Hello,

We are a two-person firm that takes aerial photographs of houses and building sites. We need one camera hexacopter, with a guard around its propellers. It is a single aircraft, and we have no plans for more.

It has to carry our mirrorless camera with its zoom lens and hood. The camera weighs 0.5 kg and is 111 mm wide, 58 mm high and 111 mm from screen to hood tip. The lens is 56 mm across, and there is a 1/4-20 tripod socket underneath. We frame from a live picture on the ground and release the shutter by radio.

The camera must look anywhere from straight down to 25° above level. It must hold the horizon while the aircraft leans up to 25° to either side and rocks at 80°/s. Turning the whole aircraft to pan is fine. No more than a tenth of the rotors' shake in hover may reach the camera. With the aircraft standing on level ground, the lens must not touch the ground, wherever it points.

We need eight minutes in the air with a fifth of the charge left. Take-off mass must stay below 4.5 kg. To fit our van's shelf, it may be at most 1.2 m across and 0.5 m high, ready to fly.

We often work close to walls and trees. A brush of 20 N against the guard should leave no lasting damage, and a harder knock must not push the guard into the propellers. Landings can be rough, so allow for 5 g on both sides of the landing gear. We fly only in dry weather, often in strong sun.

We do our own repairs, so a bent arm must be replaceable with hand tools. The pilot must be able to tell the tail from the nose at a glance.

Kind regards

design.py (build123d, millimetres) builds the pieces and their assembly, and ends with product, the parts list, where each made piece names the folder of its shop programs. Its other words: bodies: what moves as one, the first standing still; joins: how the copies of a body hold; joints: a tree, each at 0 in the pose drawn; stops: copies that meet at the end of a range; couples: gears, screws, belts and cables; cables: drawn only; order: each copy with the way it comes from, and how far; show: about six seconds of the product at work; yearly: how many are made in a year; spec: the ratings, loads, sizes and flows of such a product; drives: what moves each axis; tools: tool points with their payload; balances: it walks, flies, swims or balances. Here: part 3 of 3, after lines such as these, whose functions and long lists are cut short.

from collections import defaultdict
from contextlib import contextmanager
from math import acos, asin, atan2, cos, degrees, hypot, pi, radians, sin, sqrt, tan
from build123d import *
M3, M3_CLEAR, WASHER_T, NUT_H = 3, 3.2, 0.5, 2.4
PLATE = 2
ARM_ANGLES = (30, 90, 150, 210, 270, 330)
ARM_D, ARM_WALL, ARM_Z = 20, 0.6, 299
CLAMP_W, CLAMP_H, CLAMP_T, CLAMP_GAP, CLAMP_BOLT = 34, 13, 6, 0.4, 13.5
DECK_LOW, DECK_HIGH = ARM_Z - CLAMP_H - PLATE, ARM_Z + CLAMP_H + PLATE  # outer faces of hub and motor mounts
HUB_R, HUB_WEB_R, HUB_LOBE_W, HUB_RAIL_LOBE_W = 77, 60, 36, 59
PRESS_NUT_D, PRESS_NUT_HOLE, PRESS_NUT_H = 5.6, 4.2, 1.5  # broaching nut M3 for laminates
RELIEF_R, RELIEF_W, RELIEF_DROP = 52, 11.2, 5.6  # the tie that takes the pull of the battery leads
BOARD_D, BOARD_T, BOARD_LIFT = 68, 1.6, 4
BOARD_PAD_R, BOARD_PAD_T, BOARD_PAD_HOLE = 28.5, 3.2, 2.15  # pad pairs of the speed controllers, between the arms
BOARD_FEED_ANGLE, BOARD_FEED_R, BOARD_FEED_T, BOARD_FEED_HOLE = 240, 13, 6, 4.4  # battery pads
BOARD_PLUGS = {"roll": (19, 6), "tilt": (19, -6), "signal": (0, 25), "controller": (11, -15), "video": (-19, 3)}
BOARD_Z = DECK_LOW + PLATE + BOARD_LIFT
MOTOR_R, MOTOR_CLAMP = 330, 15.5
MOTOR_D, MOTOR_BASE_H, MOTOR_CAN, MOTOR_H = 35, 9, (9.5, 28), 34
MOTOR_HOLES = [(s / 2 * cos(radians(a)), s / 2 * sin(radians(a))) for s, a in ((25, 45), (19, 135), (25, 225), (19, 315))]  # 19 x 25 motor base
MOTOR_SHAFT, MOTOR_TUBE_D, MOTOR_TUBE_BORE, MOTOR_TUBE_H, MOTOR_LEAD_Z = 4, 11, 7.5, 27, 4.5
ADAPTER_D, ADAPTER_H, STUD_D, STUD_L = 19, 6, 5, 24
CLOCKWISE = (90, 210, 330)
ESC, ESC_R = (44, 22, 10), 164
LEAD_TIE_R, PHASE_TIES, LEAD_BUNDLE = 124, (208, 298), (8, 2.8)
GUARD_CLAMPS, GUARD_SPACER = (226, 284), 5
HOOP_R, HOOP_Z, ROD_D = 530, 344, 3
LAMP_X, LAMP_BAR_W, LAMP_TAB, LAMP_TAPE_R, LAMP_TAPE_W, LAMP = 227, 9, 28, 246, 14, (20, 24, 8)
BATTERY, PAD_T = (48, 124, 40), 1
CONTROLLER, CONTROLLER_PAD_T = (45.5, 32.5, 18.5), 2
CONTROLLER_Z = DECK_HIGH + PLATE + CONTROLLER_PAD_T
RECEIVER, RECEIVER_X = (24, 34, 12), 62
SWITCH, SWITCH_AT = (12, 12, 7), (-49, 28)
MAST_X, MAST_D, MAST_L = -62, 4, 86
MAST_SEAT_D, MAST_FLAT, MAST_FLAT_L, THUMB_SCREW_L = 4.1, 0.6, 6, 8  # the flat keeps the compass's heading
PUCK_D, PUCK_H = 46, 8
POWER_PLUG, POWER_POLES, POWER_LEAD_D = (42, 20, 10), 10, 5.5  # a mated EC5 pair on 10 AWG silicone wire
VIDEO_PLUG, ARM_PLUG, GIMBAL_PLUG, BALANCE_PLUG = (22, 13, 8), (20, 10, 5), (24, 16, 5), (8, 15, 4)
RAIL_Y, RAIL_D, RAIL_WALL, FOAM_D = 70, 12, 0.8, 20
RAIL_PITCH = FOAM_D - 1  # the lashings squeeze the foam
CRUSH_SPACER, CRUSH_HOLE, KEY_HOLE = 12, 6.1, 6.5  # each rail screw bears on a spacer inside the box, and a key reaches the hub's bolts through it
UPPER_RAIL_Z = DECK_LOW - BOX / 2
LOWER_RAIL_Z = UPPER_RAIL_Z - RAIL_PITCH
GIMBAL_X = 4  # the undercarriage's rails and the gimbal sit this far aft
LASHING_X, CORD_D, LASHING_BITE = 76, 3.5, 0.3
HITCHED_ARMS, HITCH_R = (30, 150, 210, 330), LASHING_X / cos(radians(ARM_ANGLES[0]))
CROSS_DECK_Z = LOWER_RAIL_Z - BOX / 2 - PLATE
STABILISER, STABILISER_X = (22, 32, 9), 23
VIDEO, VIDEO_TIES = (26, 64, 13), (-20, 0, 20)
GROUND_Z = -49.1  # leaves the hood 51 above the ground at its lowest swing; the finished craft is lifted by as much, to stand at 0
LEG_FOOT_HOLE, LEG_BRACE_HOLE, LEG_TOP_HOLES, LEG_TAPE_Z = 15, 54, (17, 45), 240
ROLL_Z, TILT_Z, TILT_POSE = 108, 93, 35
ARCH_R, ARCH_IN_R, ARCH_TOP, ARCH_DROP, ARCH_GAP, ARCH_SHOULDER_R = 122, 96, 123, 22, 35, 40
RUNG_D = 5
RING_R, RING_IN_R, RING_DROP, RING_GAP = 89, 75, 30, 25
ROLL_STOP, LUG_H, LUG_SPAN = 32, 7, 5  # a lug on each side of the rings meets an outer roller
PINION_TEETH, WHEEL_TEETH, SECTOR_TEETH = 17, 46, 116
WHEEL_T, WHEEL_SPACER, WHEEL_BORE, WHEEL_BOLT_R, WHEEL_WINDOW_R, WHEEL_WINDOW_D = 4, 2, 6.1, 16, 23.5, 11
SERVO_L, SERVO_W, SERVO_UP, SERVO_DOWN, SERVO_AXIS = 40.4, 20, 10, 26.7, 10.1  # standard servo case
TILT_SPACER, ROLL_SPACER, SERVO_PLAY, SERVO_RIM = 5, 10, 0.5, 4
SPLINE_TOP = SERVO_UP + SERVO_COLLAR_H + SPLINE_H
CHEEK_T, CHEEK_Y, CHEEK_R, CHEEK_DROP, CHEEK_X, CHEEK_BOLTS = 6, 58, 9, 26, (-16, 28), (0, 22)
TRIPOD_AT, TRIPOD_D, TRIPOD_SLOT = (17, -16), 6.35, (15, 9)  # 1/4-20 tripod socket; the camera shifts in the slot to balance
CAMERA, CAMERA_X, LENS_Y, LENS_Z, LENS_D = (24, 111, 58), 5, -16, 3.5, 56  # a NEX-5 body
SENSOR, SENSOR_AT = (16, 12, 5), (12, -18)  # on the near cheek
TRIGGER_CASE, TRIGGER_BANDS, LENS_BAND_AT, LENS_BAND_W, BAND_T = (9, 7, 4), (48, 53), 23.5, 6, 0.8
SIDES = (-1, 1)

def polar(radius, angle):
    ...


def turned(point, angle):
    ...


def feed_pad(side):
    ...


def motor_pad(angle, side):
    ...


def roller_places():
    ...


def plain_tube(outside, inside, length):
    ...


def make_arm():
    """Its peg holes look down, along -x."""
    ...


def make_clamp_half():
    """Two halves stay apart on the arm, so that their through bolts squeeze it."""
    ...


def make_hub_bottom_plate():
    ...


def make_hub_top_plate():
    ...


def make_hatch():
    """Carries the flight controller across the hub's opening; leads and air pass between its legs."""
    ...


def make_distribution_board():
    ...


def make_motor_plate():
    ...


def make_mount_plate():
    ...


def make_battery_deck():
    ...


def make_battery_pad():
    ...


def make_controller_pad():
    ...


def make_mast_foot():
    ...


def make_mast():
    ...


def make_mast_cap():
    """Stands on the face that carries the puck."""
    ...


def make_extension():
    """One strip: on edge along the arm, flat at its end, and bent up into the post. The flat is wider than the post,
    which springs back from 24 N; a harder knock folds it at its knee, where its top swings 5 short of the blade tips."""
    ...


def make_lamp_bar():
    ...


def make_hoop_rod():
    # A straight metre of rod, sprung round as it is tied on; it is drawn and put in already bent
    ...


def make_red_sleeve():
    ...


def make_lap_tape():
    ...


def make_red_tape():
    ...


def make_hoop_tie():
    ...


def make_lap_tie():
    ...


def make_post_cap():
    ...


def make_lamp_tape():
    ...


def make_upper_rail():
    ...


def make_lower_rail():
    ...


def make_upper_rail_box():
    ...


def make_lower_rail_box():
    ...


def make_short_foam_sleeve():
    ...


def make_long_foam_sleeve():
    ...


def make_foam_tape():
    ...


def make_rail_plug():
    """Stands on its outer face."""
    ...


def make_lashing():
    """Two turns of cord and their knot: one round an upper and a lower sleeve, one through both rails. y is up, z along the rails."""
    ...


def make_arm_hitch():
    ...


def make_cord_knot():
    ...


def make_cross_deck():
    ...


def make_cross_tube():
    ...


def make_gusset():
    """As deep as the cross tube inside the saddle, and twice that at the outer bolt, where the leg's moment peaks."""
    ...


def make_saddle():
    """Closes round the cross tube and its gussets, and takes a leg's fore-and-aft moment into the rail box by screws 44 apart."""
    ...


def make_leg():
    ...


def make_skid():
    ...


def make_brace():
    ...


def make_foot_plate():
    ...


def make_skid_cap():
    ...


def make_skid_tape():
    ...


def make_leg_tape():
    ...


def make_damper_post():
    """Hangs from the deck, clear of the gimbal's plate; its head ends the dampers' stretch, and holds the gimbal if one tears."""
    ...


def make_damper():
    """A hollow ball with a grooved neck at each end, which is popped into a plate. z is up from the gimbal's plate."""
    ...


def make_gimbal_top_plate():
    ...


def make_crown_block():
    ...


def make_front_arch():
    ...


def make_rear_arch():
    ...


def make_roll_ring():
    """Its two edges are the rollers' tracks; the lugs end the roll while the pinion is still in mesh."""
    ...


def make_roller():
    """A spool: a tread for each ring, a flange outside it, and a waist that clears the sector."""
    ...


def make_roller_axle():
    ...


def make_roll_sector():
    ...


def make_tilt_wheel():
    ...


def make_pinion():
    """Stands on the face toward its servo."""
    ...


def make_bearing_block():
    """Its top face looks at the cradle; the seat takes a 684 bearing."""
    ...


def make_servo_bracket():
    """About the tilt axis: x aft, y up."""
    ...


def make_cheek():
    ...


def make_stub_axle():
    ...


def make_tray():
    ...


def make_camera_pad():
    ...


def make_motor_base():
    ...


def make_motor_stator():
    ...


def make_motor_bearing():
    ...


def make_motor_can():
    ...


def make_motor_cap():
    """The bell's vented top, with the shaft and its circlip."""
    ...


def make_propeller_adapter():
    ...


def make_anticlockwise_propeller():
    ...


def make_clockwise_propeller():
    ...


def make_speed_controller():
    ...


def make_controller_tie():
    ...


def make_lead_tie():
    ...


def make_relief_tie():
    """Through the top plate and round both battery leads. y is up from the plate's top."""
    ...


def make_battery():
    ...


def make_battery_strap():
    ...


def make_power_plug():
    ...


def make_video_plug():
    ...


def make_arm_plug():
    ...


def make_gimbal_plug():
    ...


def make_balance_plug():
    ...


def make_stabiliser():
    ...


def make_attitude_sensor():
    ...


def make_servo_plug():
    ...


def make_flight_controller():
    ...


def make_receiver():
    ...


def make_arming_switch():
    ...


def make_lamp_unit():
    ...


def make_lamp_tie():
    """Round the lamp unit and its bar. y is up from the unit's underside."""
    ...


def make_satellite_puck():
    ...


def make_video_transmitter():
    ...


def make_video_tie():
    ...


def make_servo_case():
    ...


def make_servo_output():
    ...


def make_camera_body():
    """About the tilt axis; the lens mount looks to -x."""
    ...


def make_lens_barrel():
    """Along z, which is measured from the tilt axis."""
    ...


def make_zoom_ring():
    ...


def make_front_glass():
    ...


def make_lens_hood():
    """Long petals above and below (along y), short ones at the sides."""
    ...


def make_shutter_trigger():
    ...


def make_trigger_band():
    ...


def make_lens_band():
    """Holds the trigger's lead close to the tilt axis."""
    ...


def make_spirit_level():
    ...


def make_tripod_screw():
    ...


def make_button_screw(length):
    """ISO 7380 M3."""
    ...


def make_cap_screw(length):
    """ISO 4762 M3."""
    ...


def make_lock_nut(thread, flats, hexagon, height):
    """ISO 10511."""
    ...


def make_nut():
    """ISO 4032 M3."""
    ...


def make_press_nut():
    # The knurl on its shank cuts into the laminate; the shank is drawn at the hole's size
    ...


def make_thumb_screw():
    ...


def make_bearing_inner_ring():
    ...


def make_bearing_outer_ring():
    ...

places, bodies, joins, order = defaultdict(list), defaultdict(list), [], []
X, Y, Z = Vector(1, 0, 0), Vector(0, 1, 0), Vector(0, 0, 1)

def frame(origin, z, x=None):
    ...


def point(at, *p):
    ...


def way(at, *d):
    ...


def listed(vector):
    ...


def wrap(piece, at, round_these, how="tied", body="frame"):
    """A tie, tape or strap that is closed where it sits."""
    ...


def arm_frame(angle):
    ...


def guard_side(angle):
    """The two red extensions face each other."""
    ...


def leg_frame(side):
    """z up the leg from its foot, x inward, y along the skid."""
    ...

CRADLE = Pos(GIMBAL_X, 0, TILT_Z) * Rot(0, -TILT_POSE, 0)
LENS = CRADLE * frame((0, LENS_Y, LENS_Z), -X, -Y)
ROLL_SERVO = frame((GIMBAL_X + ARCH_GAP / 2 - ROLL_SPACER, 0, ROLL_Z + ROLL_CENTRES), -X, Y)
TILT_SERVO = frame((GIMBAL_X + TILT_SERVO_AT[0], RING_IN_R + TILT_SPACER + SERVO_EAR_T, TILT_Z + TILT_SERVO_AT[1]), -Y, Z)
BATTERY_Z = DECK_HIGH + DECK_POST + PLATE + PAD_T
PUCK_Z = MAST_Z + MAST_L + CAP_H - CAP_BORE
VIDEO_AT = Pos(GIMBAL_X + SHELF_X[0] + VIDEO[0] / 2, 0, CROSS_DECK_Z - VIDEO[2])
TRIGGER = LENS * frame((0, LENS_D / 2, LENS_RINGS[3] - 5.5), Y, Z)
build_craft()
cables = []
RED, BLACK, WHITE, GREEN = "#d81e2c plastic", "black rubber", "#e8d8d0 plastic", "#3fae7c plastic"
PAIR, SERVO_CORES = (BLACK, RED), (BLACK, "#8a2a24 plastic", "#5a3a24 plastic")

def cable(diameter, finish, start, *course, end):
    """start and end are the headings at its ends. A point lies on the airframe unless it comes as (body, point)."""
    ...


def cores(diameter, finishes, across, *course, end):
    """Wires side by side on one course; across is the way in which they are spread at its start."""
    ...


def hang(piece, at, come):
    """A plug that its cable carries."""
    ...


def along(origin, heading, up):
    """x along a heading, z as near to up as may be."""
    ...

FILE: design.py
def wire_arm(angle):
    at, gap, side = arm_frame(angle), arm_frame(angle - 30), -guard_side(angle)
    board, esc_z, inner, outer = BOARD_Z + BOARD_T, ARM_Z + ARM_D / 2 + ESC[2] / 2, ESC_R - ESC[0] / 2, ESC_R + ESC[0] / 2
    tied = ARM_Z + (ARM_D + LEAD_BUNDLE[1]) / 2
    plug = hang("Arm plug", at * along((92, -21, ARM_Z + 6), (20, 9, 4), Z), way(at, 0, -1, 0) + Z * 0.2)
    for s, finish in ((1, BLACK), (-1, RED)):
        cable(2.6, finish, Z, (*motor_pad(angle, s), board), point(gap, BOARD_PAD_R + 3, s * 3, board + 7), point(gap, BOARD_PAD_R + 11, s * 2.4, board + 9),
              point(gap, 56, s * 1.5, board + 9), point(at, 72, -28 + s * 2, ARM_Z + 2), point(plug, -ARM_PLUG[0] / 2, s * 2.5, 0), end=way(plug, 1, 0, 0))
        cable(2.6, finish, way(plug, 1, 0, 0), point(plug, ARM_PLUG[0] / 2, s * 2.5, 0), point(at, LEAD_TIE_R - 11, -7 + s * 1.6, tied + 0.3),
              point(at, LEAD_TIE_R, -1.2 + s * 1.3, tied), point(at, inner, -3 + s * 1.6, esc_z), end=way(at, 1, 0, 0))
    for k in (-1, 0, 1):
        lane = lambda r, t, z: point(at, r, side * t, z)
        flank = lambda r, t: lane(r, t, ARM_Z + 2.3 * k)
        cable(2.2, BLACK, way(at, 1, 0, 0), lane(outer, 4 - 3 * k, esc_z), lane(outer + 10, 10 - 2 * k, esc_z - 6 + k), flank(PHASE_TIES[0], tied - ARM_Z), flank(GUARD_CLAMPS[0], CLAMP_H + 1.5),
              flank(GUARD_CLAMPS[1], CLAMP_H + 1.5), flank(PHASE_TIES[1], tied - ARM_Z), lane(MOTOR_R - 20, 19, ARM_Z + 1 + 2.4 * k), lane(MOTOR_R - 8 - 2 * k, 25, ARM_Z + 8 + 2 * k),
              lane(MOTOR_R - 1 - 2.4 * k, 25, DECK_HIGH + MOTOR_LEAD_Z - 2), lane(MOTOR_R - 2.4 * k, MOTOR_D / 2, DECK_HIGH + MOTOR_LEAD_Z), end=way(at, 0, -side, 0))
    x, y = (1 if cos(radians(angle)) > -0.1 else -1), (1 if angle < 180 else -1)
    port = lambda t: (x * (CONTROLLER[0] / 2 + 3), y * t, CONTROLLER_Z + 11)
    lead = [port(12), (32, y * 16, DECK_HIGH + 14), (30, y * 27, DECK_HIGH + 14), (10, y * 46, DECK_HIGH + 12)] if angle in (90, 270) else [port(8), (x * 36, y * 14, DECK_HIGH + 14), point(at, 54, 11 * y * (x < 0), DECK_HIGH + 12)]
    cable(1.4, WHITE, X * x, *lead, point(at, HUB_R + 4, 0, DECK_HIGH + 5), point(at, 106, 3, tied + 1), point(at, LEAD_TIE_R, 2.6, tied), point(at, inner, 4, esc_z), end=way(at, 1, 0, 0))


def wire_supply():
    feed, board, under = arm_frame(BOARD_FEED_ANGLE), BOARD_Z + BOARD_T, DECK_HIGH - PLATE - RELIEF_DROP / 2
    plug = hang("Power plug", along((-33, -116, 321), (-0.87, 0.1, -0.45), Z), -Y)
    half, pole, pair = POWER_PLUG[0] / 2, POWER_POLES / 2, POWER_LEAD_D / 2
    for s, finish, bight in ((1, RED, ((-65, -108, 305), (-67, -97, 305), (-54, -75, 307))), (-1, BLACK, ((-62, -99, 301), (-59, -84, 295), (-51, -76, 295)))):
        cable(POWER_LEAD_D, finish, -Y, (6 + s * 3.5, -BATTERY[1] / 2, BATTERY_Z + 33), (7 + s * 3.5, -86 - s * 2, BATTERY_Z + 24), (1 + s * 2, -109 - s * 3.5, BATTERY_Z + 3),
              point(plug, -half, s * pole, 0), end=way(plug, 1, 0, 0))
        cable(POWER_LEAD_D, finish, way(plug, 1, 0, 0), point(plug, half, s * pole, 0), *bight, point(feed, 70, -s * pair, under - 1),
              point(feed, RELIEF_R, -s * pair, under), point(feed, 42, -s * pair, under - 2.2), point(feed, 29, -s * 4, under - 2.2),
              point(feed, BOARD_FEED_R + 4, -s * 5.5, board + 10), (*feed_pad(-s), board), end=-Z)
    balance = hang("Balance plug", along((8, -86, 331), (-0.5, -0.3, -0.8), -Y), X)
    cores(1.4, (RED,) * 4 + (BLACK,), X, -Y, (15, -BATTERY[1] / 2, BATTERY_Z + 18), (16, -74, BATTERY_Z + 13), point(balance, -BALANCE_PLUG[0] / 2, 0, 0), end=way(balance, 1, 0, 0))


def wire_airframe():
    socket = lambda name: Vector(*BOARD_PLUGS[name], BOARD_Z + BOARD_T)
    port = lambda x, y, z: (x * (CONTROLLER[0] / 2 + 3), y, DECK_HIGH + PLATE + z)
    cable(3, BLACK, (-1, 0.1, 0), (MAST_X - PUCK_D / 2, 0, PUCK_Z + 3.5), (-108, 10, 412), (-116, 15, 395), (-103, 18, 386), (-84, 19, 385), (-70, 18, 372), (-66, 16, 348), (-56, 8, 330), (-40, 1, 325), port(-1, 0, 11), end=X)
    cable(1.4, WHITE, X, port(1, 0, 10), (RECEIVER_X - RECEIVER[0] / 2, 0, DECK_HIGH + 7), end=X)
    cable(1.2, BLACK, X, (RECEIVER_X + RECEIVER[0] / 2, 10, DECK_HIGH + 6), (90, 14, DECK_HIGH + 8), (110, 18, DECK_HIGH + 14), end=(1, 0.2, 0.4))
    cores(1, PAIR, Z, -Y, (SWITCH_AT[0], SWITCH_AT[1] - SWITCH[1] / 2, DECK_HIGH + 4), (-46, 15, DECK_HIGH + 8), (-38, 11, DECK_HIGH + 10), port(-1, 10, 8), end=X)
    cable(1.4, WHITE, X, port(1, 10, 9), (32, 16, DECK_HIGH + 11), (24, 26, DECK_HIGH + 9), (6, 27, DECK_HIGH + 2), (0, 25, 305), socket("signal"), end=-Z)
    cores(1.2, (WHITE, *PAIR), X, Z, socket("controller"), (13, -15, 304), (24, -15, DECK_HIGH - 3), (30, -13, DECK_HIGH + 3), (32, -7, DECK_HIGH + 7), port(1, -5, 7), end=-X)
    cable(1.6, BLACK, -X, (LAMP_X - LAMP[0] / 2, 0, ARM_Z + ARM_D / 2 - LAMP[2] / 2), (170, 0, 307), (110, -8, 322), (78, -10, 331), (46, -6, 330), port(1, -3, 14), end=-X)
    feed, plug = arm_frame(BOARD_FEED_ANGLE), hang("Video plug", along((-76, -76, 309), (0.3, 0.95, 0), Z), Z)
    cores(1.6, PAIR, Y, Z, socket("video"), (-21, 0, 301), (-22, -14, 299), (-20, -28, 297), point(feed, 44, 0, 295), point(feed, 80, 0, 294), (-52, -104, 300), (-66, -118, 293), (-80, -108, 299),
          point(plug, -VIDEO_PLUG[0] / 2, 0, 0), end=way(plug, 1, 0, 0))
    cores(1.6, PAIR, X, way(plug, 1, 0, 0), point(plug, VIDEO_PLUG[0] / 2, 0, 0), (-66, -61, 307), (-56, -59, 298), (-48, -54, 280), (-50, -55, 255), (-49, -51, 243),
          point(VIDEO_AT, -3, -VIDEO[1] / 2, VIDEO[2] / 2), end=Y)
    plug = hang("Gimbal plug", along((66, -14, 250), (0, -0.3, -1), X), X)
    for s, name in zip(SIDES, ("roll", "tilt")):
        cores(1, SERVO_CORES, Y, Z, socket(name), (22, -s * 5, 302), (32, -s * 1.6, 307), (50, -s * 1.6, 307), (65, -s * 3, 298), point(plug, -GIMBAL_PLUG[0] / 2, s * 3.5, 0), end=way(plug, 1, 0, 0))
        cores(1, SERVO_CORES, Y, way(plug, 1, 0, 0), point(plug, GIMBAL_PLUG[0] / 2, s * 3.5, 0), point(plug, 22, s * 3.5, -7), (50, -16 - s * 3, 238), (46, -12 - s * 2.5, 252), stabiliser_port(-11 - s * 2), end=-X)

def stabiliser_port(y):
    return GIMBAL_X + STABILISER_X + STABILISER[0] / 2, y, CROSS_DECK_Z + PLATE + STABILISER[2] / 2


def wire_gimbal():
    servo_lead = lambda at: point(at, SERVO_AXIS, 0, 4 - SERVO_DOWN)
    cradle = lambda *p: ("cradle", point(CRADLE, *p))
    cores(1, SERVO_CORES, Y, X, stabiliser_port(11), (50, 13, 249), (58, 22, 232), (44, 28, 212), servo_lead(ROLL_SERVO), end=-Y)
    joint = hang("Servo plug", frame((74, 8, 143), Y, -Z), X)
    cores(1, SERVO_CORES, Y, X, stabiliser_port(5), (54, 5, 250), (70, 3, 228), (80, 4, 195), point(joint, -12, 0, 0), end=-Z)
    cores(1, SERVO_CORES, X, -Z, point(joint, 12, 0, 0), (78, 28, 108), (79, 60, 100), ("roll frame", (70, 92, 118)), ("roll frame", (60, 103, 140)), ("roll frame", (49, 105, 140)), ("roll frame", servo_lead(TILT_SERVO)), end=-Z)
    sensor = (-CHEEK_Y - CHEEK_T - SENSOR[2] / 2, SENSOR_AT[1])
    cable(1.4, BLACK, X, stabiliser_port(-2), (50, -3, 247), (55, -10, 215), (60, -20, 180), (70, -14, 142), (80, -18, 112), (78, -40, 94), (64, -62, 98), cradle(36, *sensor),
          cradle(SENSOR_AT[0] + SENSOR[0] / 2, *sensor), end=way(CRADLE, -1, 0, 0))
    cable(1.4, BLACK, -Y, point(VIDEO_AT, 7, -VIDEO[1] / 2, VIDEO[2] / 2), (-38, -46, 238), (-34, -58, 232), (-10, -60, 234.5), (34, -58, 232), (52, -40, 215), (59, -29, 180), (70, -24, 140), (68, -28, 118),
          cradle(52, -42, 0), cradle(38, -49, 2), cradle(CAMERA_X + CAMERA[0], -49, 2), end=way(CRADLE, -1, 0, 0))
    # The shutter lead hangs free from the tape on the leg to the band on the lens, with slack for all tilt and roll
    leg = lambda x, y, z: point(leg_frame(-1), x, y, z)
    lens = lambda up, z: ("cradle", point(LENS, 0, LENS_D / 2 + up, z))
    cores(1, (WHITE, RED, BLACK), X, -Y, (RECEIVER_X + 4, -RECEIVER[1] / 2, DECK_HIGH + 8), (64, -34, 322), (54, -70, 316), (46, -94, 290), (30, -112, 235), leg(-8, -9, LEG_TAPE_Z + 10), leg(-8, 9, LEG_TAPE_Z - 2),
          (-35, -104, 174), (-74, -80, 146), (-76, -45, 122), (-66, -21, 104), (-50, -16, 102), lens(6, LENS_BAND_AT + 6), lens(6, LENS_BAND_AT - 5), lens(3, LENS_BAND_AT - 9), lens(0.6, LENS_BAND_AT - 3),
          lens(1.2, LENS_BAND_AT + 7), ("cradle", point(TRIGGER, -TRIGGER_CASE[0] / 2, 0, 2)), end=way(TRIGGER, 1, 0, 0))


def hang_cords():
    """One end of each lashing goes up to its hitch round an arm; the other hangs free."""
    knot_y, z = RAIL_Y + FOAM_D / 2 + 2.2 * CORD_D, LOWER_RAIL_Z + RAIL_PITCH / 2
    for x, y, middle, knot, tip in ((-1, -1, (-72, -103, 245), (-70, -110, 215), (-62, -113, 199)), (-1, 1, (-84, 104, 228), (-96, 123, 176), (-99, 127, 165)),
                                    (1, -1, (60, -104, 232), (47, -112, 178), (39, -113, 168)), (1, 1, (66, 102, 250), (52, 110, 224), (46, 112, 213))):
        hitch = turned((HITCH_R, ARM_D / 2 + CORD_D), ARM_ANGLES[0])
        cable(CORD_D, GREEN, Z, (x * LASHING_X, y * (knot_y - 3), z + 4), (x * LASHING_X, y * (knot_y - 7), UPPER_RAIL_Z + 11), (x * hitch[0], y * hitch[1], ARM_Z), end=(-x * 0.2, -y, 0.4))
        cable(CORD_D, GREEN, (0, y, -0.8), (x * LASHING_X, y * knot_y, z), middle, knot, tip, end=Vector(tip) - Vector(knot))
        wrap("Cord knot", frame(*cables[-1]["through"][-2][1:]), [])


for arm_angle in ARM_ANGLES:
    wire_arm(arm_angle)
wire_supply()
wire_airframe()
wire_gimbal()
hang_cords()

# Lift all copies and cables, so that the skids stand at 0
for spots in places.values():
    spots[:] = [Pos(0, 0, -GROUND_Z) * at for at in spots]
for drawn in cables:
    for _, spot, _ in drawn["through"]:
        spot[2] = round(spot[2] - GROUND_Z, 4)

# Standoffs, spacers and washers are plain sleeves: outside, bore, length
SPACERS = sorted({BOARD_LIFT, WHEEL_SPACER, GUARD_SPACER, TILT_SPACER, ROLL_SPACER, CRUSH_SPACER})
SLEEVES = {**{f"Spacer {n}": (6, M3_CLEAR, n) for n in SPACERS}, **{f"Standoff {n}": (RUNG_D, M3, n) for n in (RING_GAP, ARCH_GAP)}, "Washer M3": (7, M3_CLEAR, WASHER_T), "Washer M5": (10, 5.3, 1)}
BUTTON_SCREWS, CAP_SCREWS = (6, 8, 10, 12, 14, 16, 18, 20, 22, 35), (40,)

if __name__ == "__main__":
    def copies(piece, shape):
        return [at * shape for at in places[piece]]

    assembly = Compound(children=[
        *copies("Hub bottom plate", make_hub_bottom_plate()),  # Hub bottom plate
        *copies("Distribution board", make_distribution_board()),  # Distribution board
        *copies("Clamp half", make_clamp_half()),  # Clamp half
        *copies("Arm", make_arm()),  # Arm
        *copies("Hub top plate", make_hub_top_plate()),  # Hub top plate
        *copies("Mast foot", make_mast_foot()),  # Mast foot
        *copies("Upper rail box", make_upper_rail_box()),  # Upper rail box
        *copies("Upper rail", make_upper_rail()),  # Upper rail
        *copies("Short foam sleeve", make_short_foam_sleeve()),  # Short foam sleeve
        *copies("Rail plug", make_rail_plug()),  # Rail plug
        *copies("Foam tape", make_foam_tape()),  # Foam tape
        *copies("Mount plate", make_mount_plate()),  # Mount plate
        *copies("Motor plate", make_motor_plate()),  # Motor plate
        *copies("Motor base", make_motor_base()),  # Motor base
        *copies("Motor stator", make_motor_stator()),  # Motor stator
        *copies("Motor bearing", make_motor_bearing()),  # Motor bearing
        *copies("Motor can", make_motor_can()),  # Motor can
        *copies("Motor cap", make_motor_cap()),  # Motor cap
        *copies("Propeller adapter", make_propeller_adapter()),  # Propeller adapter
        *copies("Speed controller", make_speed_controller()),  # Speed controller
        *copies("Controller tie", make_controller_tie()),  # Controller tie
        *copies("Lead tie", make_lead_tie()),  # Lead tie
        *copies("Lamp bar", make_lamp_bar()),  # Lamp bar
        *copies("Lamp tape", make_lamp_tape()),  # Lamp tape
        *copies("Lamp unit", make_lamp_unit()),  # Lamp unit
        *copies("Lamp tie", make_lamp_tie()),  # Lamp tie
        *copies("Relief tie", make_relief_tie()),  # Relief tie
        *copies("Hatch", make_hatch()),  # Hatch
        *copies("Controller pad", make_controller_pad()),  # Controller pad
        *copies("Flight controller", make_flight_controller()),  # Flight controller
        *copies("Receiver", make_receiver()),  # Receiver
        *copies("Arming switch", make_arming_switch()),  # Arming switch
        *copies("Battery deck", make_battery_deck()),  # Battery deck
        *copies("Battery pad", make_battery_pad()),  # Battery pad
        *copies("Mast", make_mast()),  # Mast
        *copies("Mast cap", make_mast_cap()),  # Mast cap
        *copies("Satellite puck", make_satellite_puck()),  # Satellite puck
        *copies("Thumb screw", make_thumb_screw()),  # Thumb screw
        *copies("Red extension", make_extension()),  # Red extension
        *copies("Extension", make_extension()),  # Extension
        *copies("Post cap", make_post_cap()),  # Post cap
        *copies("Hoop rod", make_hoop_rod()),  # Hoop rod
        *copies("Lap tape", make_lap_tape()),  # Lap tape
        *copies("Red tape", make_red_tape()),  # Red tape
        *copies("Red sleeve", make_red_sleeve()),  # Red sleeve
        *copies("Lap tie", make_lap_tie()),  # Lap tie
        *copies("Hoop tie", make_hoop_tie()),  # Hoop tie
        *copies("Cross deck", make_cross_deck()),  # Cross deck
        *copies("Lower rail box", make_lower_rail_box()),  # Lower rail box
        *copies("Lower rail", make_lower_rail()),  # Lower rail
        *copies("Long foam sleeve", make_long_foam_sleeve()),  # Long foam sleeve
        *copies("Cross tube", make_cross_tube()),  # Cross tube
        *copies("Leg", make_leg()),  # Leg
        *copies("Skid", make_skid()),  # Skid
        *copies("Foot plate", make_foot_plate()),  # Foot plate
        *copies("Brace", make_brace()),  # Brace
        *copies("Skid cap", make_skid_cap()),  # Skid cap
        *copies("Leg tape", make_leg_tape()),  # Leg tape
        *copies("Gusset", make_gusset()),  # Gusset
        *copies("Saddle", make_saddle()),  # Saddle
        *copies("Stabiliser", make_stabiliser()),  # Stabiliser
        *copies("Skid tape", make_skid_tape()),  # Skid tape
        *copies("Video transmitter", make_video_transmitter()),  # Video transmitter
        *copies("Video tie", make_video_tie()),  # Video tie
        *copies("Rear arch", make_rear_arch()),  # Rear arch
        *copies("Servo case", make_servo_case()),  # Servo case
        *copies("Servo output", make_servo_output()),  # Servo output
        *copies("Pinion", make_pinion()),  # Pinion
        *copies("Tray", make_tray()),  # Tray
        *copies("Cheek", make_cheek()),  # Cheek
        *copies("Stub axle", make_stub_axle()),  # Stub axle
        *copies("Tilt wheel", make_tilt_wheel()),  # Tilt wheel
        *copies("Camera pad", make_camera_pad()),  # Camera pad
        *copies("Spirit level", make_spirit_level()),  # Spirit level
        *copies("Attitude sensor", make_attitude_sensor()),  # Attitude sensor
        *copies("Bearing block", make_bearing_block()),  # Bearing block
        *copies("Bearing outer ring", make_bearing_outer_ring()),  # Bearing outer ring
        *copies("Bearing inner ring", make_bearing_inner_ring()),  # Bearing inner ring
        *copies("Servo bracket", make_servo_bracket()),  # Servo bracket
        *copies("Roll ring", make_roll_ring()),  # Roll ring
        *copies("Roll sector", make_roll_sector()),  # Roll sector
        *copies("Roller axle", make_roller_axle()),  # Roller axle
        *copies("Roller", make_roller()),  # Roller
        *copies("Crown block", make_crown_block()),  # Crown block
        *copies("Front arch", make_front_arch()),  # Front arch
        *copies("Gimbal top plate", make_gimbal_top_plate()),  # Gimbal top plate
        *copies("Damper", make_damper()),  # Damper
        *copies("Damper post", make_damper_post()),  # Damper post
        *copies("Lashing", make_lashing()),  # Lashing
        *copies("Arm hitch", make_arm_hitch()),  # Arm hitch
        *copies("Camera body", make_camera_body()),  # Camera body
        *copies("Lens barrel", make_lens_barrel()),  # Lens barrel
        *copies("Zoom ring", make_zoom_ring()),  # Zoom ring
        *copies("Front glass", make_front_glass()),  # Front glass
        *copies("Lens hood", make_lens_hood()),  # Lens hood
        *copies("Tripod screw", make_tripod_screw()),  # Tripod screw
        *copies("Shutter trigger", make_shutter_trigger()),  # Shutter trigger
        *copies("Trigger band", make_trigger_band()),  # Trigger band
        *copies("Lens band", make_lens_band()),  # Lens band
        *copies("Battery", make_battery()),  # Battery
        *copies("Battery strap", make_battery_strap()),  # Battery strap
        *copies("Anticlockwise propeller", make_anticlockwise_propeller()),  # Anticlockwise propeller
        *copies("Clockwise propeller", make_clockwise_propeller()),  # Clockwise propeller
        *copies("Power plug", make_power_plug()),  # Power plug
        *copies("Balance plug", make_balance_plug()),  # Balance plug
        *copies("Arm plug", make_arm_plug()),  # Arm plug
        *copies("Video plug", make_video_plug()),  # Video plug
        *copies("Gimbal plug", make_gimbal_plug()),  # Gimbal plug
        *copies("Servo plug", make_servo_plug()),  # Servo plug
        *copies("Cord knot", make_cord_knot()),  # Cord knot
        *copies("Press nut", make_press_nut()),  # Press nut
        *copies("Washer M3", plain_tube(*SLEEVES["Washer M3"])),  # Washer M3
        *copies("Nut M3", make_nut()),  # Nut M3
        *copies("Lock nut M3", make_lock_nut(M3, 5.5, 2.4, 4)),  # Lock nut M3
        *copies("Lock nut M5", make_lock_nut(STUD_D, 8, 4.7, 6.2)),  # Lock nut M5
        *copies("Screw M3x10", make_button_screw(10)),  # Screw M3x10
        *copies("Screw M3x18", make_button_screw(18)),  # Screw M3x18
        *copies("Screw M3x14", make_button_screw(14)),  # Screw M3x14
        *copies("Screw M3x16", make_button_screw(16)),  # Screw M3x16
        *copies("Screw M3x20", make_button_screw(20)),  # Screw M3x20
        *copies("Screw M3x22", make_button_screw(22)),  # Screw M3x22
        *copies("Screw M3x35", make_button_screw(35)),  # Screw M3x35
        *copies("Screw M3x40", make_cap_screw(40)),  # Screw M3x40
        *copies("Screw M3x12", make_button_screw(12)),  # Screw M3x12
        *copies("Screw M3x6", make_button_screw(6)),  # Screw M3x6
        *copies("Screw M3x8", make_button_screw(8)),  # Screw M3x8
        *copies("Spacer 4", plain_tube(*SLEEVES["Spacer 4"])),  # Spacer 4
        *copies("Spacer 5", plain_tube(*SLEEVES["Spacer 5"])),  # Spacer 5
        *copies("Spacer 10", plain_tube(*SLEEVES["Spacer 10"])),  # Spacer 10
        *copies("Spacer 2", plain_tube(*SLEEVES["Spacer 2"])),  # Spacer 2
        *copies("Spacer 12", plain_tube(*SLEEVES["Spacer 12"])),  # Spacer 12
        *copies("Standoff 25", plain_tube(*SLEEVES["Standoff 25"])),  # Standoff 25
        *copies("Standoff 35", plain_tube(*SLEEVES["Standoff 35"])),  # Standoff 35
        *copies("Washer M5", plain_tube(*SLEEVES["Washer M5"])),  # Washer M5
    ])


def tapped(*ends, d=M3, pitch=0.5, male=False):
    return [{"male": male, "d": d, "pitch": pitch, "from": list(a), "to": list(b)} for a, b in ends]


def made(material, finish, *names):
    return {name: {"folder": name.lower().replace(" ", "_"), "material": material, "finish": finish} for name in names}


def bought(what, material, finish, grams, **more):
    return {"bought": what, "material": material, "finish": finish, "grams": grams, **more}


MOTOR = "brushless outrunner motor 3536, 700 KV, 14.8 V 21 A, with bolt-on M5 propeller adapter"
SERVO = "digital servo standard 60 g, metal gears, 12-bit multi-turn encoder, programmable travel, 0.9 N m, 0.09 s per 60 deg at 6 V"
CAMERA_UNIT = "mirrorless camera of the NEX-5 size, 111 wide, with 18-55 zoom lens, petal hood and its own battery"
SERVO_STALL, SERVO_SPEED, GEAR_EFFICIENCY = 0.9, 667, 0.95
ROLL_RATIO, TILT_RATIO = SECTOR_TEETH / PINION_TEETH, WHEEL_TEETH / PINION_TEETH
ROLL_AT = [GIMBAL_X, 0, ROLL_Z]


def servo_drive(joint, number, ratio):
    peak = SERVO_STALL * ratio * GEAR_EFFICIENCY
    return {"joint": joint, "by": [f"Servo case-{number}", f"Servo output-{number}"], "rated": round(peak / 3, 1), "peak": round(peak, 1), "speed": round(SERVO_SPEED / ratio), "brake": False}


def spin(turns):
    return {f"rotor {a}": (-360 if a in CLOCKWISE else 360) * turns for a in ARM_ANGLES}


product = {
    "name": "Camera hexacopter with guard hoop",
    "yearly": 1,  # a one-off, built by hand
    "pieces": {
        **made("phenolic laminate", "black plastic", "Hub bottom plate", "Hub top plate", "Motor plate", "Mount plate", "Battery deck", "Cross deck", "Gimbal top plate", "Servo bracket", "Hatch"),
        **made("phenolic laminate", "#252d33 plastic", "Front arch", "Rear arch", "Roll ring"),
        **made("acetal (POM)", "black plastic", "Clamp half", "Roller", "Roll sector", "Tilt wheel", "Pinion"),
        **made("PVC", "#8c8680 plastic", "Rail plug"),
        **made("aluminium 6063-T6", "plain aluminium", "Arm", "Upper rail", "Lower rail", "Upper rail box", "Lower rail box", "Cross tube", "Leg", "Skid"),
        **made("aluminium 7075-T6", "black anodised", "Mast"),
        **made("aluminium 6061-T6", "plain aluminium", "Mast cap", "Damper post", "Crown block", "Bearing block", "Cheek", "Saddle"),
        **made("aluminium 6061-T6", "black anodised", "Mast foot"),
        **made("aluminium 5052-H32", "plain aluminium", "Extension", "Lamp bar", "Gusset", "Brace", "Foot plate"),
        "Red extension": {"folder": "extension", "material": "aluminium 5052-H32", "finish": "#d81e2c paint"},
        **made("aluminium 5052-H32", "black anodised", "Tray"),
        **made("stainless steel 303", "stainless steel", "Roller axle", "Stub axle"),
        **made("foam", "#77706c plastic", "Short foam sleeve", "Long foam sleeve", "Controller pad"),
        **made("rubber EPDM", "black rubber", "Battery pad", "Camera pad"),
        **made("FR4", "green", "Distribution board"),
        "Motor base": bought(MOTOR, "aluminium", "plain aluminium", 13, threads=tapped(*[((*p, 0), (*p, 5)) for p in MOTOR_HOLES])),
        "Motor stator": bought(MOTOR, "copper on silicon steel", "copper", 43),
        "Motor bearing": bought(MOTOR, "steel", "steel", 1),
        "Motor can": bought(MOTOR, "steel with magnets", "black paint", 31),
        "Motor cap": bought(MOTOR, "aluminium and steel", "plain aluminium", 11),
        "Propeller adapter": bought(MOTOR, "aluminium", "black anodised", 5, threads=tapped(((0, 0, ADAPTER_H + 3), (0, 0, ADAPTER_H + STUD_L)), d=STUD_D, pitch=0.8, male=True)),
        "Anticlockwise propeller": bought("beech propeller 11 x 5 inch for electric motors, rated 11000 rpm, tractor, bore 5", "beech", "#b49c7c plastic", 14),
        "Clockwise propeller": bought("beech propeller 11 x 5 inch for electric motors, rated 11000 rpm, pusher, bore 5", "beech", "#b49c7c plastic", 14),
        "Speed controller": bought("brushless speed controller 30 A, 3 to 4 cells, in shrink sleeve", "circuit board", "white plastic", 24),
        "Battery": bought("lithium polymer pack 4S 14.8 V 5800 mAh 30C, with balance lead", "lithium polymer", "#1c2228 plastic", 556),
        "Battery strap": bought("hook-and-loop battery strap 20 x 220", "fabric", "black fabric", 3, flexible=True),
        "Power plug": bought("polarised plug and socket EC5, 5 mm gold contacts, 120 A continuous, 150 A for 30 s", "nylon and brass", "#d81e2c plastic", 14),
        "Arm plug": bought("polarised plug and socket XT30, 15 A continuous, 30 A for a minute", "nylon and brass", "#d81e2c plastic", 2),
        "Video plug": bought("polarised T-plug and socket, two blades, 50 A", "nylon and brass", "#d81e2c plastic", 4),
        "Gimbal plug": bought("keyed six-pin plug and socket with latch, 2.54 mm, 3 A a pin", "nylon", "black plastic", 2),
        "Balance plug": bought("keyed five-pin plug JST XH, on the pack's balance lead", "nylon", "white plastic", 0.5),
        "Stabiliser": bought("two-axis stabiliser for servo gimbals, 6 V 0.5 W, with two servo outputs of 3 A", "ABS", "black plastic", 8),
        "Attitude sensor": bought("the stabiliser's sensor head, with gyroscopes and accelerometers, 3.3 V", "ABS", "black plastic", 2),
        "Trigger band": bought("rubber band 3 wide", "rubber", "#c08a5c plastic", 0.5),
        "Lens band": bought("rubber band 6 wide", "rubber", "#8a7c80 plastic", 1),
        "Servo plug": bought("keyed three-pin servo plug and socket, 2.54 mm, 3 A", "nylon", "black plastic", 1),
        "Flight controller": bought("multirotor flight controller 5 V 1.5 W, with gyroscopes, accelerometers and barometer", "ABS", "#34302f plastic", 25),
        "Receiver": bought("radio receiver 2.4 GHz, 8 channels, 5 V", "ABS", "black plastic", 10),
        "Arming switch": bought("arming push switch with buzzer, 5 V", "ABS", "black plastic", 3),
        "Lamp unit": bought("status lamp for the flight controller, 5 V 0.5 W", "ABS", "#c8c4bc plastic", 12),
        "Satellite puck": bought("satellite receiver with compass, 5 V, 46 mm", "ABS", "white plastic", 21),
        "Video transmitter": bought("video transmitter 5.8 GHz 200 mW, 7 to 24 V 3 W, with stub aerial", "aluminium", "plain aluminium", 25),
        "Servo case": bought(SERVO, "glass-filled nylon", "black plastic", 57),
        "Servo output": bought(SERVO, "steel", "steel", 3, threads=tapped(((0, 0, SPLINE_TOP), (0, 0, SPLINE_TOP - 6)))),
        "Camera body": bought(CAMERA_UNIT, "magnesium", "black paint", 287, threads=tapped(((*TRIPOD_AT, PAD_T - CHEEK_DROP), (*TRIPOD_AT, PAD_T - CHEEK_DROP + 6)), d=TRIPOD_D, pitch=1.27)),
        "Lens barrel": bought(CAMERA_UNIT, "aluminium", "plain aluminium", 180),
        "Zoom ring": bought(CAMERA_UNIT, "ABS", "black rubber", 8),
        "Front glass": bought(CAMERA_UNIT, "glass", "#101820 plastic", 12),
        "Lens hood": bought(CAMERA_UNIT, "ABS", "black plastic", 13),
        "Shutter trigger": bought("infrared shutter trigger for a servo channel, 5 V", "ABS", "black plastic", 1),
        "Spirit level": bought("spirit level vial 14 x 8", "acrylic", "#b4d83c plastic", 0.6),
        "Tripod screw": bought("knurled camera screw 1/4-20 x 8", "aluminium", "plain aluminium", 3.5, threads=tapped(((0, 0, 0), (0, 0, -8)), d=TRIPOD_D, pitch=1.27, male=True)),
        "Thumb screw": bought("knurled thumb screw M3 x 8, with collar, head 12 x 7.5", "aluminium", "plain aluminium", 1.3, threads=tapped(((0, 0, 0), (0, 0, -THUMB_SCREW_L)), male=True)),
        "Damper": bought("hollow gimbal damper ball 16 mm, for 8 mm holes in 2 mm plates, 4 N/mm, 300 g", "silicone", "black rubber", 1.2),
        "Hoop rod": bought("pultruded carbon rod 3 x 1000", "carbon fibre", "black plastic", 11),
        "Lap tape": bought("self-adhesive rubber tape, 20 wide", "rubber", "black rubber", 0.2),
        "Red tape": bought("self-adhesive rubber tape, red, wound over 75", "rubber", "#d81e2c plastic", 0.8),
        "Red sleeve": bought("self-adhesive rubber tape, red, wound over 400", "rubber", "#d81e2c plastic", 2.5),
        "Lamp tape": bought("self-adhesive rubber tape, 14 wide", "rubber", "black rubber", 0.6),
        "Foam tape": bought("self-adhesive rubber tape, 15 wide", "rubber", "black rubber", 0.3),
        "Skid tape": bought("self-adhesive rubber tape, 24 wide", "rubber", "black rubber", 0.3),
        "Leg tape": bought("self-adhesive rubber tape, 8 wide", "rubber", "black rubber", 0.4),
        "Post cap": bought("dipped vinyl cap for 10 x 2 strip", "soft PVC", "black rubber", 0.3),
        "Skid cap": bought("push-on rubber cap for 10 x 10 tube", "rubber", "black rubber", 1.1),
        "Hoop tie": bought("cable tie 2 x 100, nylon, 80 N", "pa66", "white plastic", 0.1, flexible=True),
        "Lap tie": bought("cable tie 2 x 100, nylon, 80 N, round two rods", "pa66", "white plastic", 0.1, flexible=True),
        "Controller tie": bought("cable tie 2.5 x 160, nylon, 80 N", "pa66", "black plastic", 0.3, flexible=True),
        "Lead tie": bought("cable tie 2.5 x 100, nylon, 80 N, round an arm", "pa66", "black plastic", 0.2, flexible=True),
        "Relief tie": bought("cable tie 2.5 x 100, nylon, 80 N, round the battery leads", "pa66", "black plastic", 0.1, flexible=True),
        "Lamp tie": bought("cable tie 2.5 x 100, nylon, 80 N, round the lamp", "pa66", "black plastic", 0.2, flexible=True),
        "Video tie": bought("cable tie 2.5 x 160, nylon, 80 N, round the transmitter", "pa66", "black plastic", 0.3, flexible=True),
        "Lashing": bought("braided cord 3.5 mm, 1500 N", "polypropylene cord", "#3fae7c plastic", 2),
        "Cord knot": bought("stopper knot in braided cord 3.5 mm", "polypropylene cord", "#3fae7c plastic", 0.2),
        "Arm hitch": bought("hitch in braided cord 3.5 mm", "polypropylene cord", "#3fae7c plastic", 0.4),
        **{f"Spacer {n}": bought(f"round spacer M3 x {n}, bore 3.2, outside 6, nylon", "pa66", "black plastic", round(0.023 * n, 2)) for n in SPACERS if n != CRUSH_SPACER},
        f"Spacer {CRUSH_SPACER}": bought(f"aluminium round spacer M3 x {CRUSH_SPACER}, plain, outside 6", "aluminium", "plain aluminium", 0.65),
        **{f"Standoff {n}": bought(f"aluminium round standoff M3 x {n}, threaded, outside 5", "aluminium", "plain aluminium", round(0.034 * n, 1), threads=tapped(((0, 0, 0), (0, 0, n)))) for n in (RING_GAP, ARCH_GAP)},
        "Press nut": bought("broaching nut M3 for laminates, knurled shank, hole 4.2", "steel", "zinc steel", 0.3, threads=tapped(((0, 0, -PRESS_NUT_H), (0, 0, PRESS_NUT_H)))),
        "Washer M5": {"bought": "ISO7089 M5", "finish": "blackened steel"},
        "Washer M3": {"bought": "ISO7089 M3"},
        "Nut M3": {"bought": "ISO4032 M3", "finish": "blackened steel"},
        "Lock nut M3": {"bought": "ISO10511 M3"},
        "Lock nut M5": {"bought": "ISO7040 M5", "finish": "blackened steel"},
        "Bearing inner ring": {"bought": "BEARING 684"},
        "Bearing outer ring": {"bought": "BEARING 684"},
        **{f"Screw M3x{n}": {"bought": f"ISO7380 M3x{n}", "finish": "zinc steel" if n in (16, 18, 20) else "blackened steel"} for n in BUTTON_SCREWS},
        **{f"Screw M3x{n}": {"bought": f"ISO4762 M3x{n}"} for n in CAP_SCREWS},
    },
    "bodies": dict(bodies),
    # Screws without a lock nut are set with thread locker
    "joins": joins,
    "joints": [
        *[{"name": f"rotor {a}", "type": "hinge", "on": "frame", "moves": f"rotor {a}", "at": [*polar(MOTOR_R, a), DECK_HIGH + MOTOR_H / 2], "axis": [0, 0, 1]} for a in ARM_ANGLES],
        {"name": "roll", "type": "hinge", "on": "frame", "moves": "roll frame", "at": ROLL_AT, "axis": [1, 0, 0], "range": [-ROLL_STOP, ROLL_STOP]},
        {"name": "tilt", "type": "hinge", "on": "roll frame", "moves": "cradle", "at": [GIMBAL_X, 0, TILT_Z], "axis": [0, 1, 0], "range": [TILT_POSE - 90, TILT_POSE + 30]},
        {"name": "roll pinion", "type": "hinge", "on": "frame", "moves": "roll pinion", "at": listed(point(ROLL_SERVO, 0, 0, SERVO_UP)), "axis": [1, 0, 0]},
        {"name": "tilt pinion", "type": "hinge", "on": "roll frame", "moves": "tilt pinion", "at": listed(point(TILT_SERVO, 0, 0, SERVO_UP)), "axis": [0, 1, 0]},
        *[{"name": f"roller {k + 1}", "type": "hinge", "on": "frame", "moves": f"roller {k + 1}", "at": [GIMBAL_X, y, ROLL_Z + z], "axis": [1, 0, 0]} for k, (y, z) in enumerate(roller_places())],
    ],
    "stops": [{"joint": "roll", "at": s * ROLL_STOP, "between": ["Roll ring-1", roller]} for s, roller in zip(SIDES, ("Roller-3", "Roller-4"))],
    "couples": [
        {"follows": "roll pinion", "drive": "roll", "ratio": -ROLL_RATIO, "between": ["Pinion-1", "Roll sector-1"]},
        {"follows": "tilt pinion", "drive": "tilt", "ratio": -TILT_RATIO, "between": ["Pinion-2", "Tilt wheel-1"]},
        *[{"follows": f"roller {k + 1}", "drive": "roll", "friction": True, "between": [f"Roller-{k + 1}", "Roll ring-1"]} for k in range(len(roller_places()))],
    ],
    "drives": [
        # Hover takes 0.12 N m at 5300 rpm; at full throttle each rotor lifts 15 N, and all six 2.3 times the weight
        *[{"joint": f"rotor {a}", "by": [f"Motor stator-{k + 1}", f"Motor can-{k + 1}"], "rated": 0.15, "peak": 0.27, "speed": 8100 * 6, "brake": False} for k, a in enumerate(ARM_ANGLES)],
        # Each servo's travel is programmed to its axis, 30 degrees each way in roll: a microsecond of pulse is 0.06 degrees of roll, or 0.12 of tilt.
        # The stabiliser closes the loop on the tray's own attitude, so gear play and the dampers' give lie inside it.
        servo_drive("roll", 1, ROLL_RATIO),
        servo_drive("tilt", 2, TILT_RATIO),
    ],
    "tools": [{"on": "Tray-1", "at": listed(point(CRADLE, 0, LENS_Y, LENS_Z)), "payload_kg": 0.5}],
    "balances": True,
    # Supply rails
    #   14.8 V, 34 A in hover, 126 A for seconds at full power: battery, EC5 plug, 10 AWG silicone pair, distribution board. Pulling the plug cuts every drive.
    #     The flight supply has no fuse or cut-off, which would drop the craft: the controller reads its voltage from the board, warns and lands.
    #     Six speed controllers, 30 A each, by 16 AWG pairs and XT30 plugs; each feeds its motor (21 A peak) by three 18 AWG phase leads,
    #     and takes its pulses from the flight controller by a three-wire lead. Video transmitter (fuse 1 A) by its pair and the video plug.
    #   6 V, 5 A: step-down converter on the board (fuse 5 A). Two three-wire leads take it, with the controller's aiming pulses, through the gimbal plug
    #     to the stabiliser, which feeds the roll and tilt servos (2 A stalled, each with its encoder) and the attitude sensor by their leads.
    #   5 V, 1 A: regulator on the board, by a short lead under the hatch to the flight controller, which feeds puck, receiver, lamp and arming switch by theirs.
    #     The shutter trigger plugs into a receiver channel. The camera has its own battery, and sends video to the transmitter.
    # The board's seven heavy tails are soldered on a hot plate before it goes in. The undercarriage parts at the gimbal plug, the video plug and the receiver.
    # The board's sockets are keyed, one series to a pin-out: Molex KK 254 for both servo leads, JST PH for the controller's supply, JST ZH for its pulses, JST XH for video
    # The controller's multi-core leads are drawn as one cable each; the plugs on the board and on the phase leads are left undrawn
    "cables": cables,
    "order": order,
    "show": [
        {"move": {**spin(4), "tilt": TILT_POSE + 20}, "seconds": 1.5, "steady": True},
        {"move": {**spin(7), "roll": 25, "tilt": TILT_POSE}, "seconds": 1, "steady": True},
        {"move": {**spin(11), "roll": -25, "tilt": 0}, "seconds": 1.5, "steady": True},
        {"move": {**spin(14), "roll": 0, "tilt": TILT_POSE - 90}, "seconds": 1, "steady": True},
        {"move": {**spin(17), "tilt": 0}, "seconds": 1, "steady": True},
    ],
    "spec": {
        "grams": 4000,
        "size": [2 * HOOP_R + ROD_D, 2 * HOOP_R + ROD_D, PUCK_Z + PUCK_H - GROUND_Z],
        "volts": 14.8, "watts": 500, "run_hours": 0.14,
        "loads": [  # full thrust; camera and battery in a landing at 5 g
            {"on": "Motor plate-1", "newtons": 15, "way": [0, 0, 1]},
            {"on": "Tray-1", "newtons": 25, "way": [0, 0, -1]},
            {"on": "Battery deck-1", "newtons": 28, "way": [0, 0, -1]},
        ],
    },
}

# The joints and the camera's point are lifted with the copies
for lifted in product["joints"] + product["tools"]:
    lifted["at"][2] = round(lifted["at"][2] - GROUND_Z, 4)
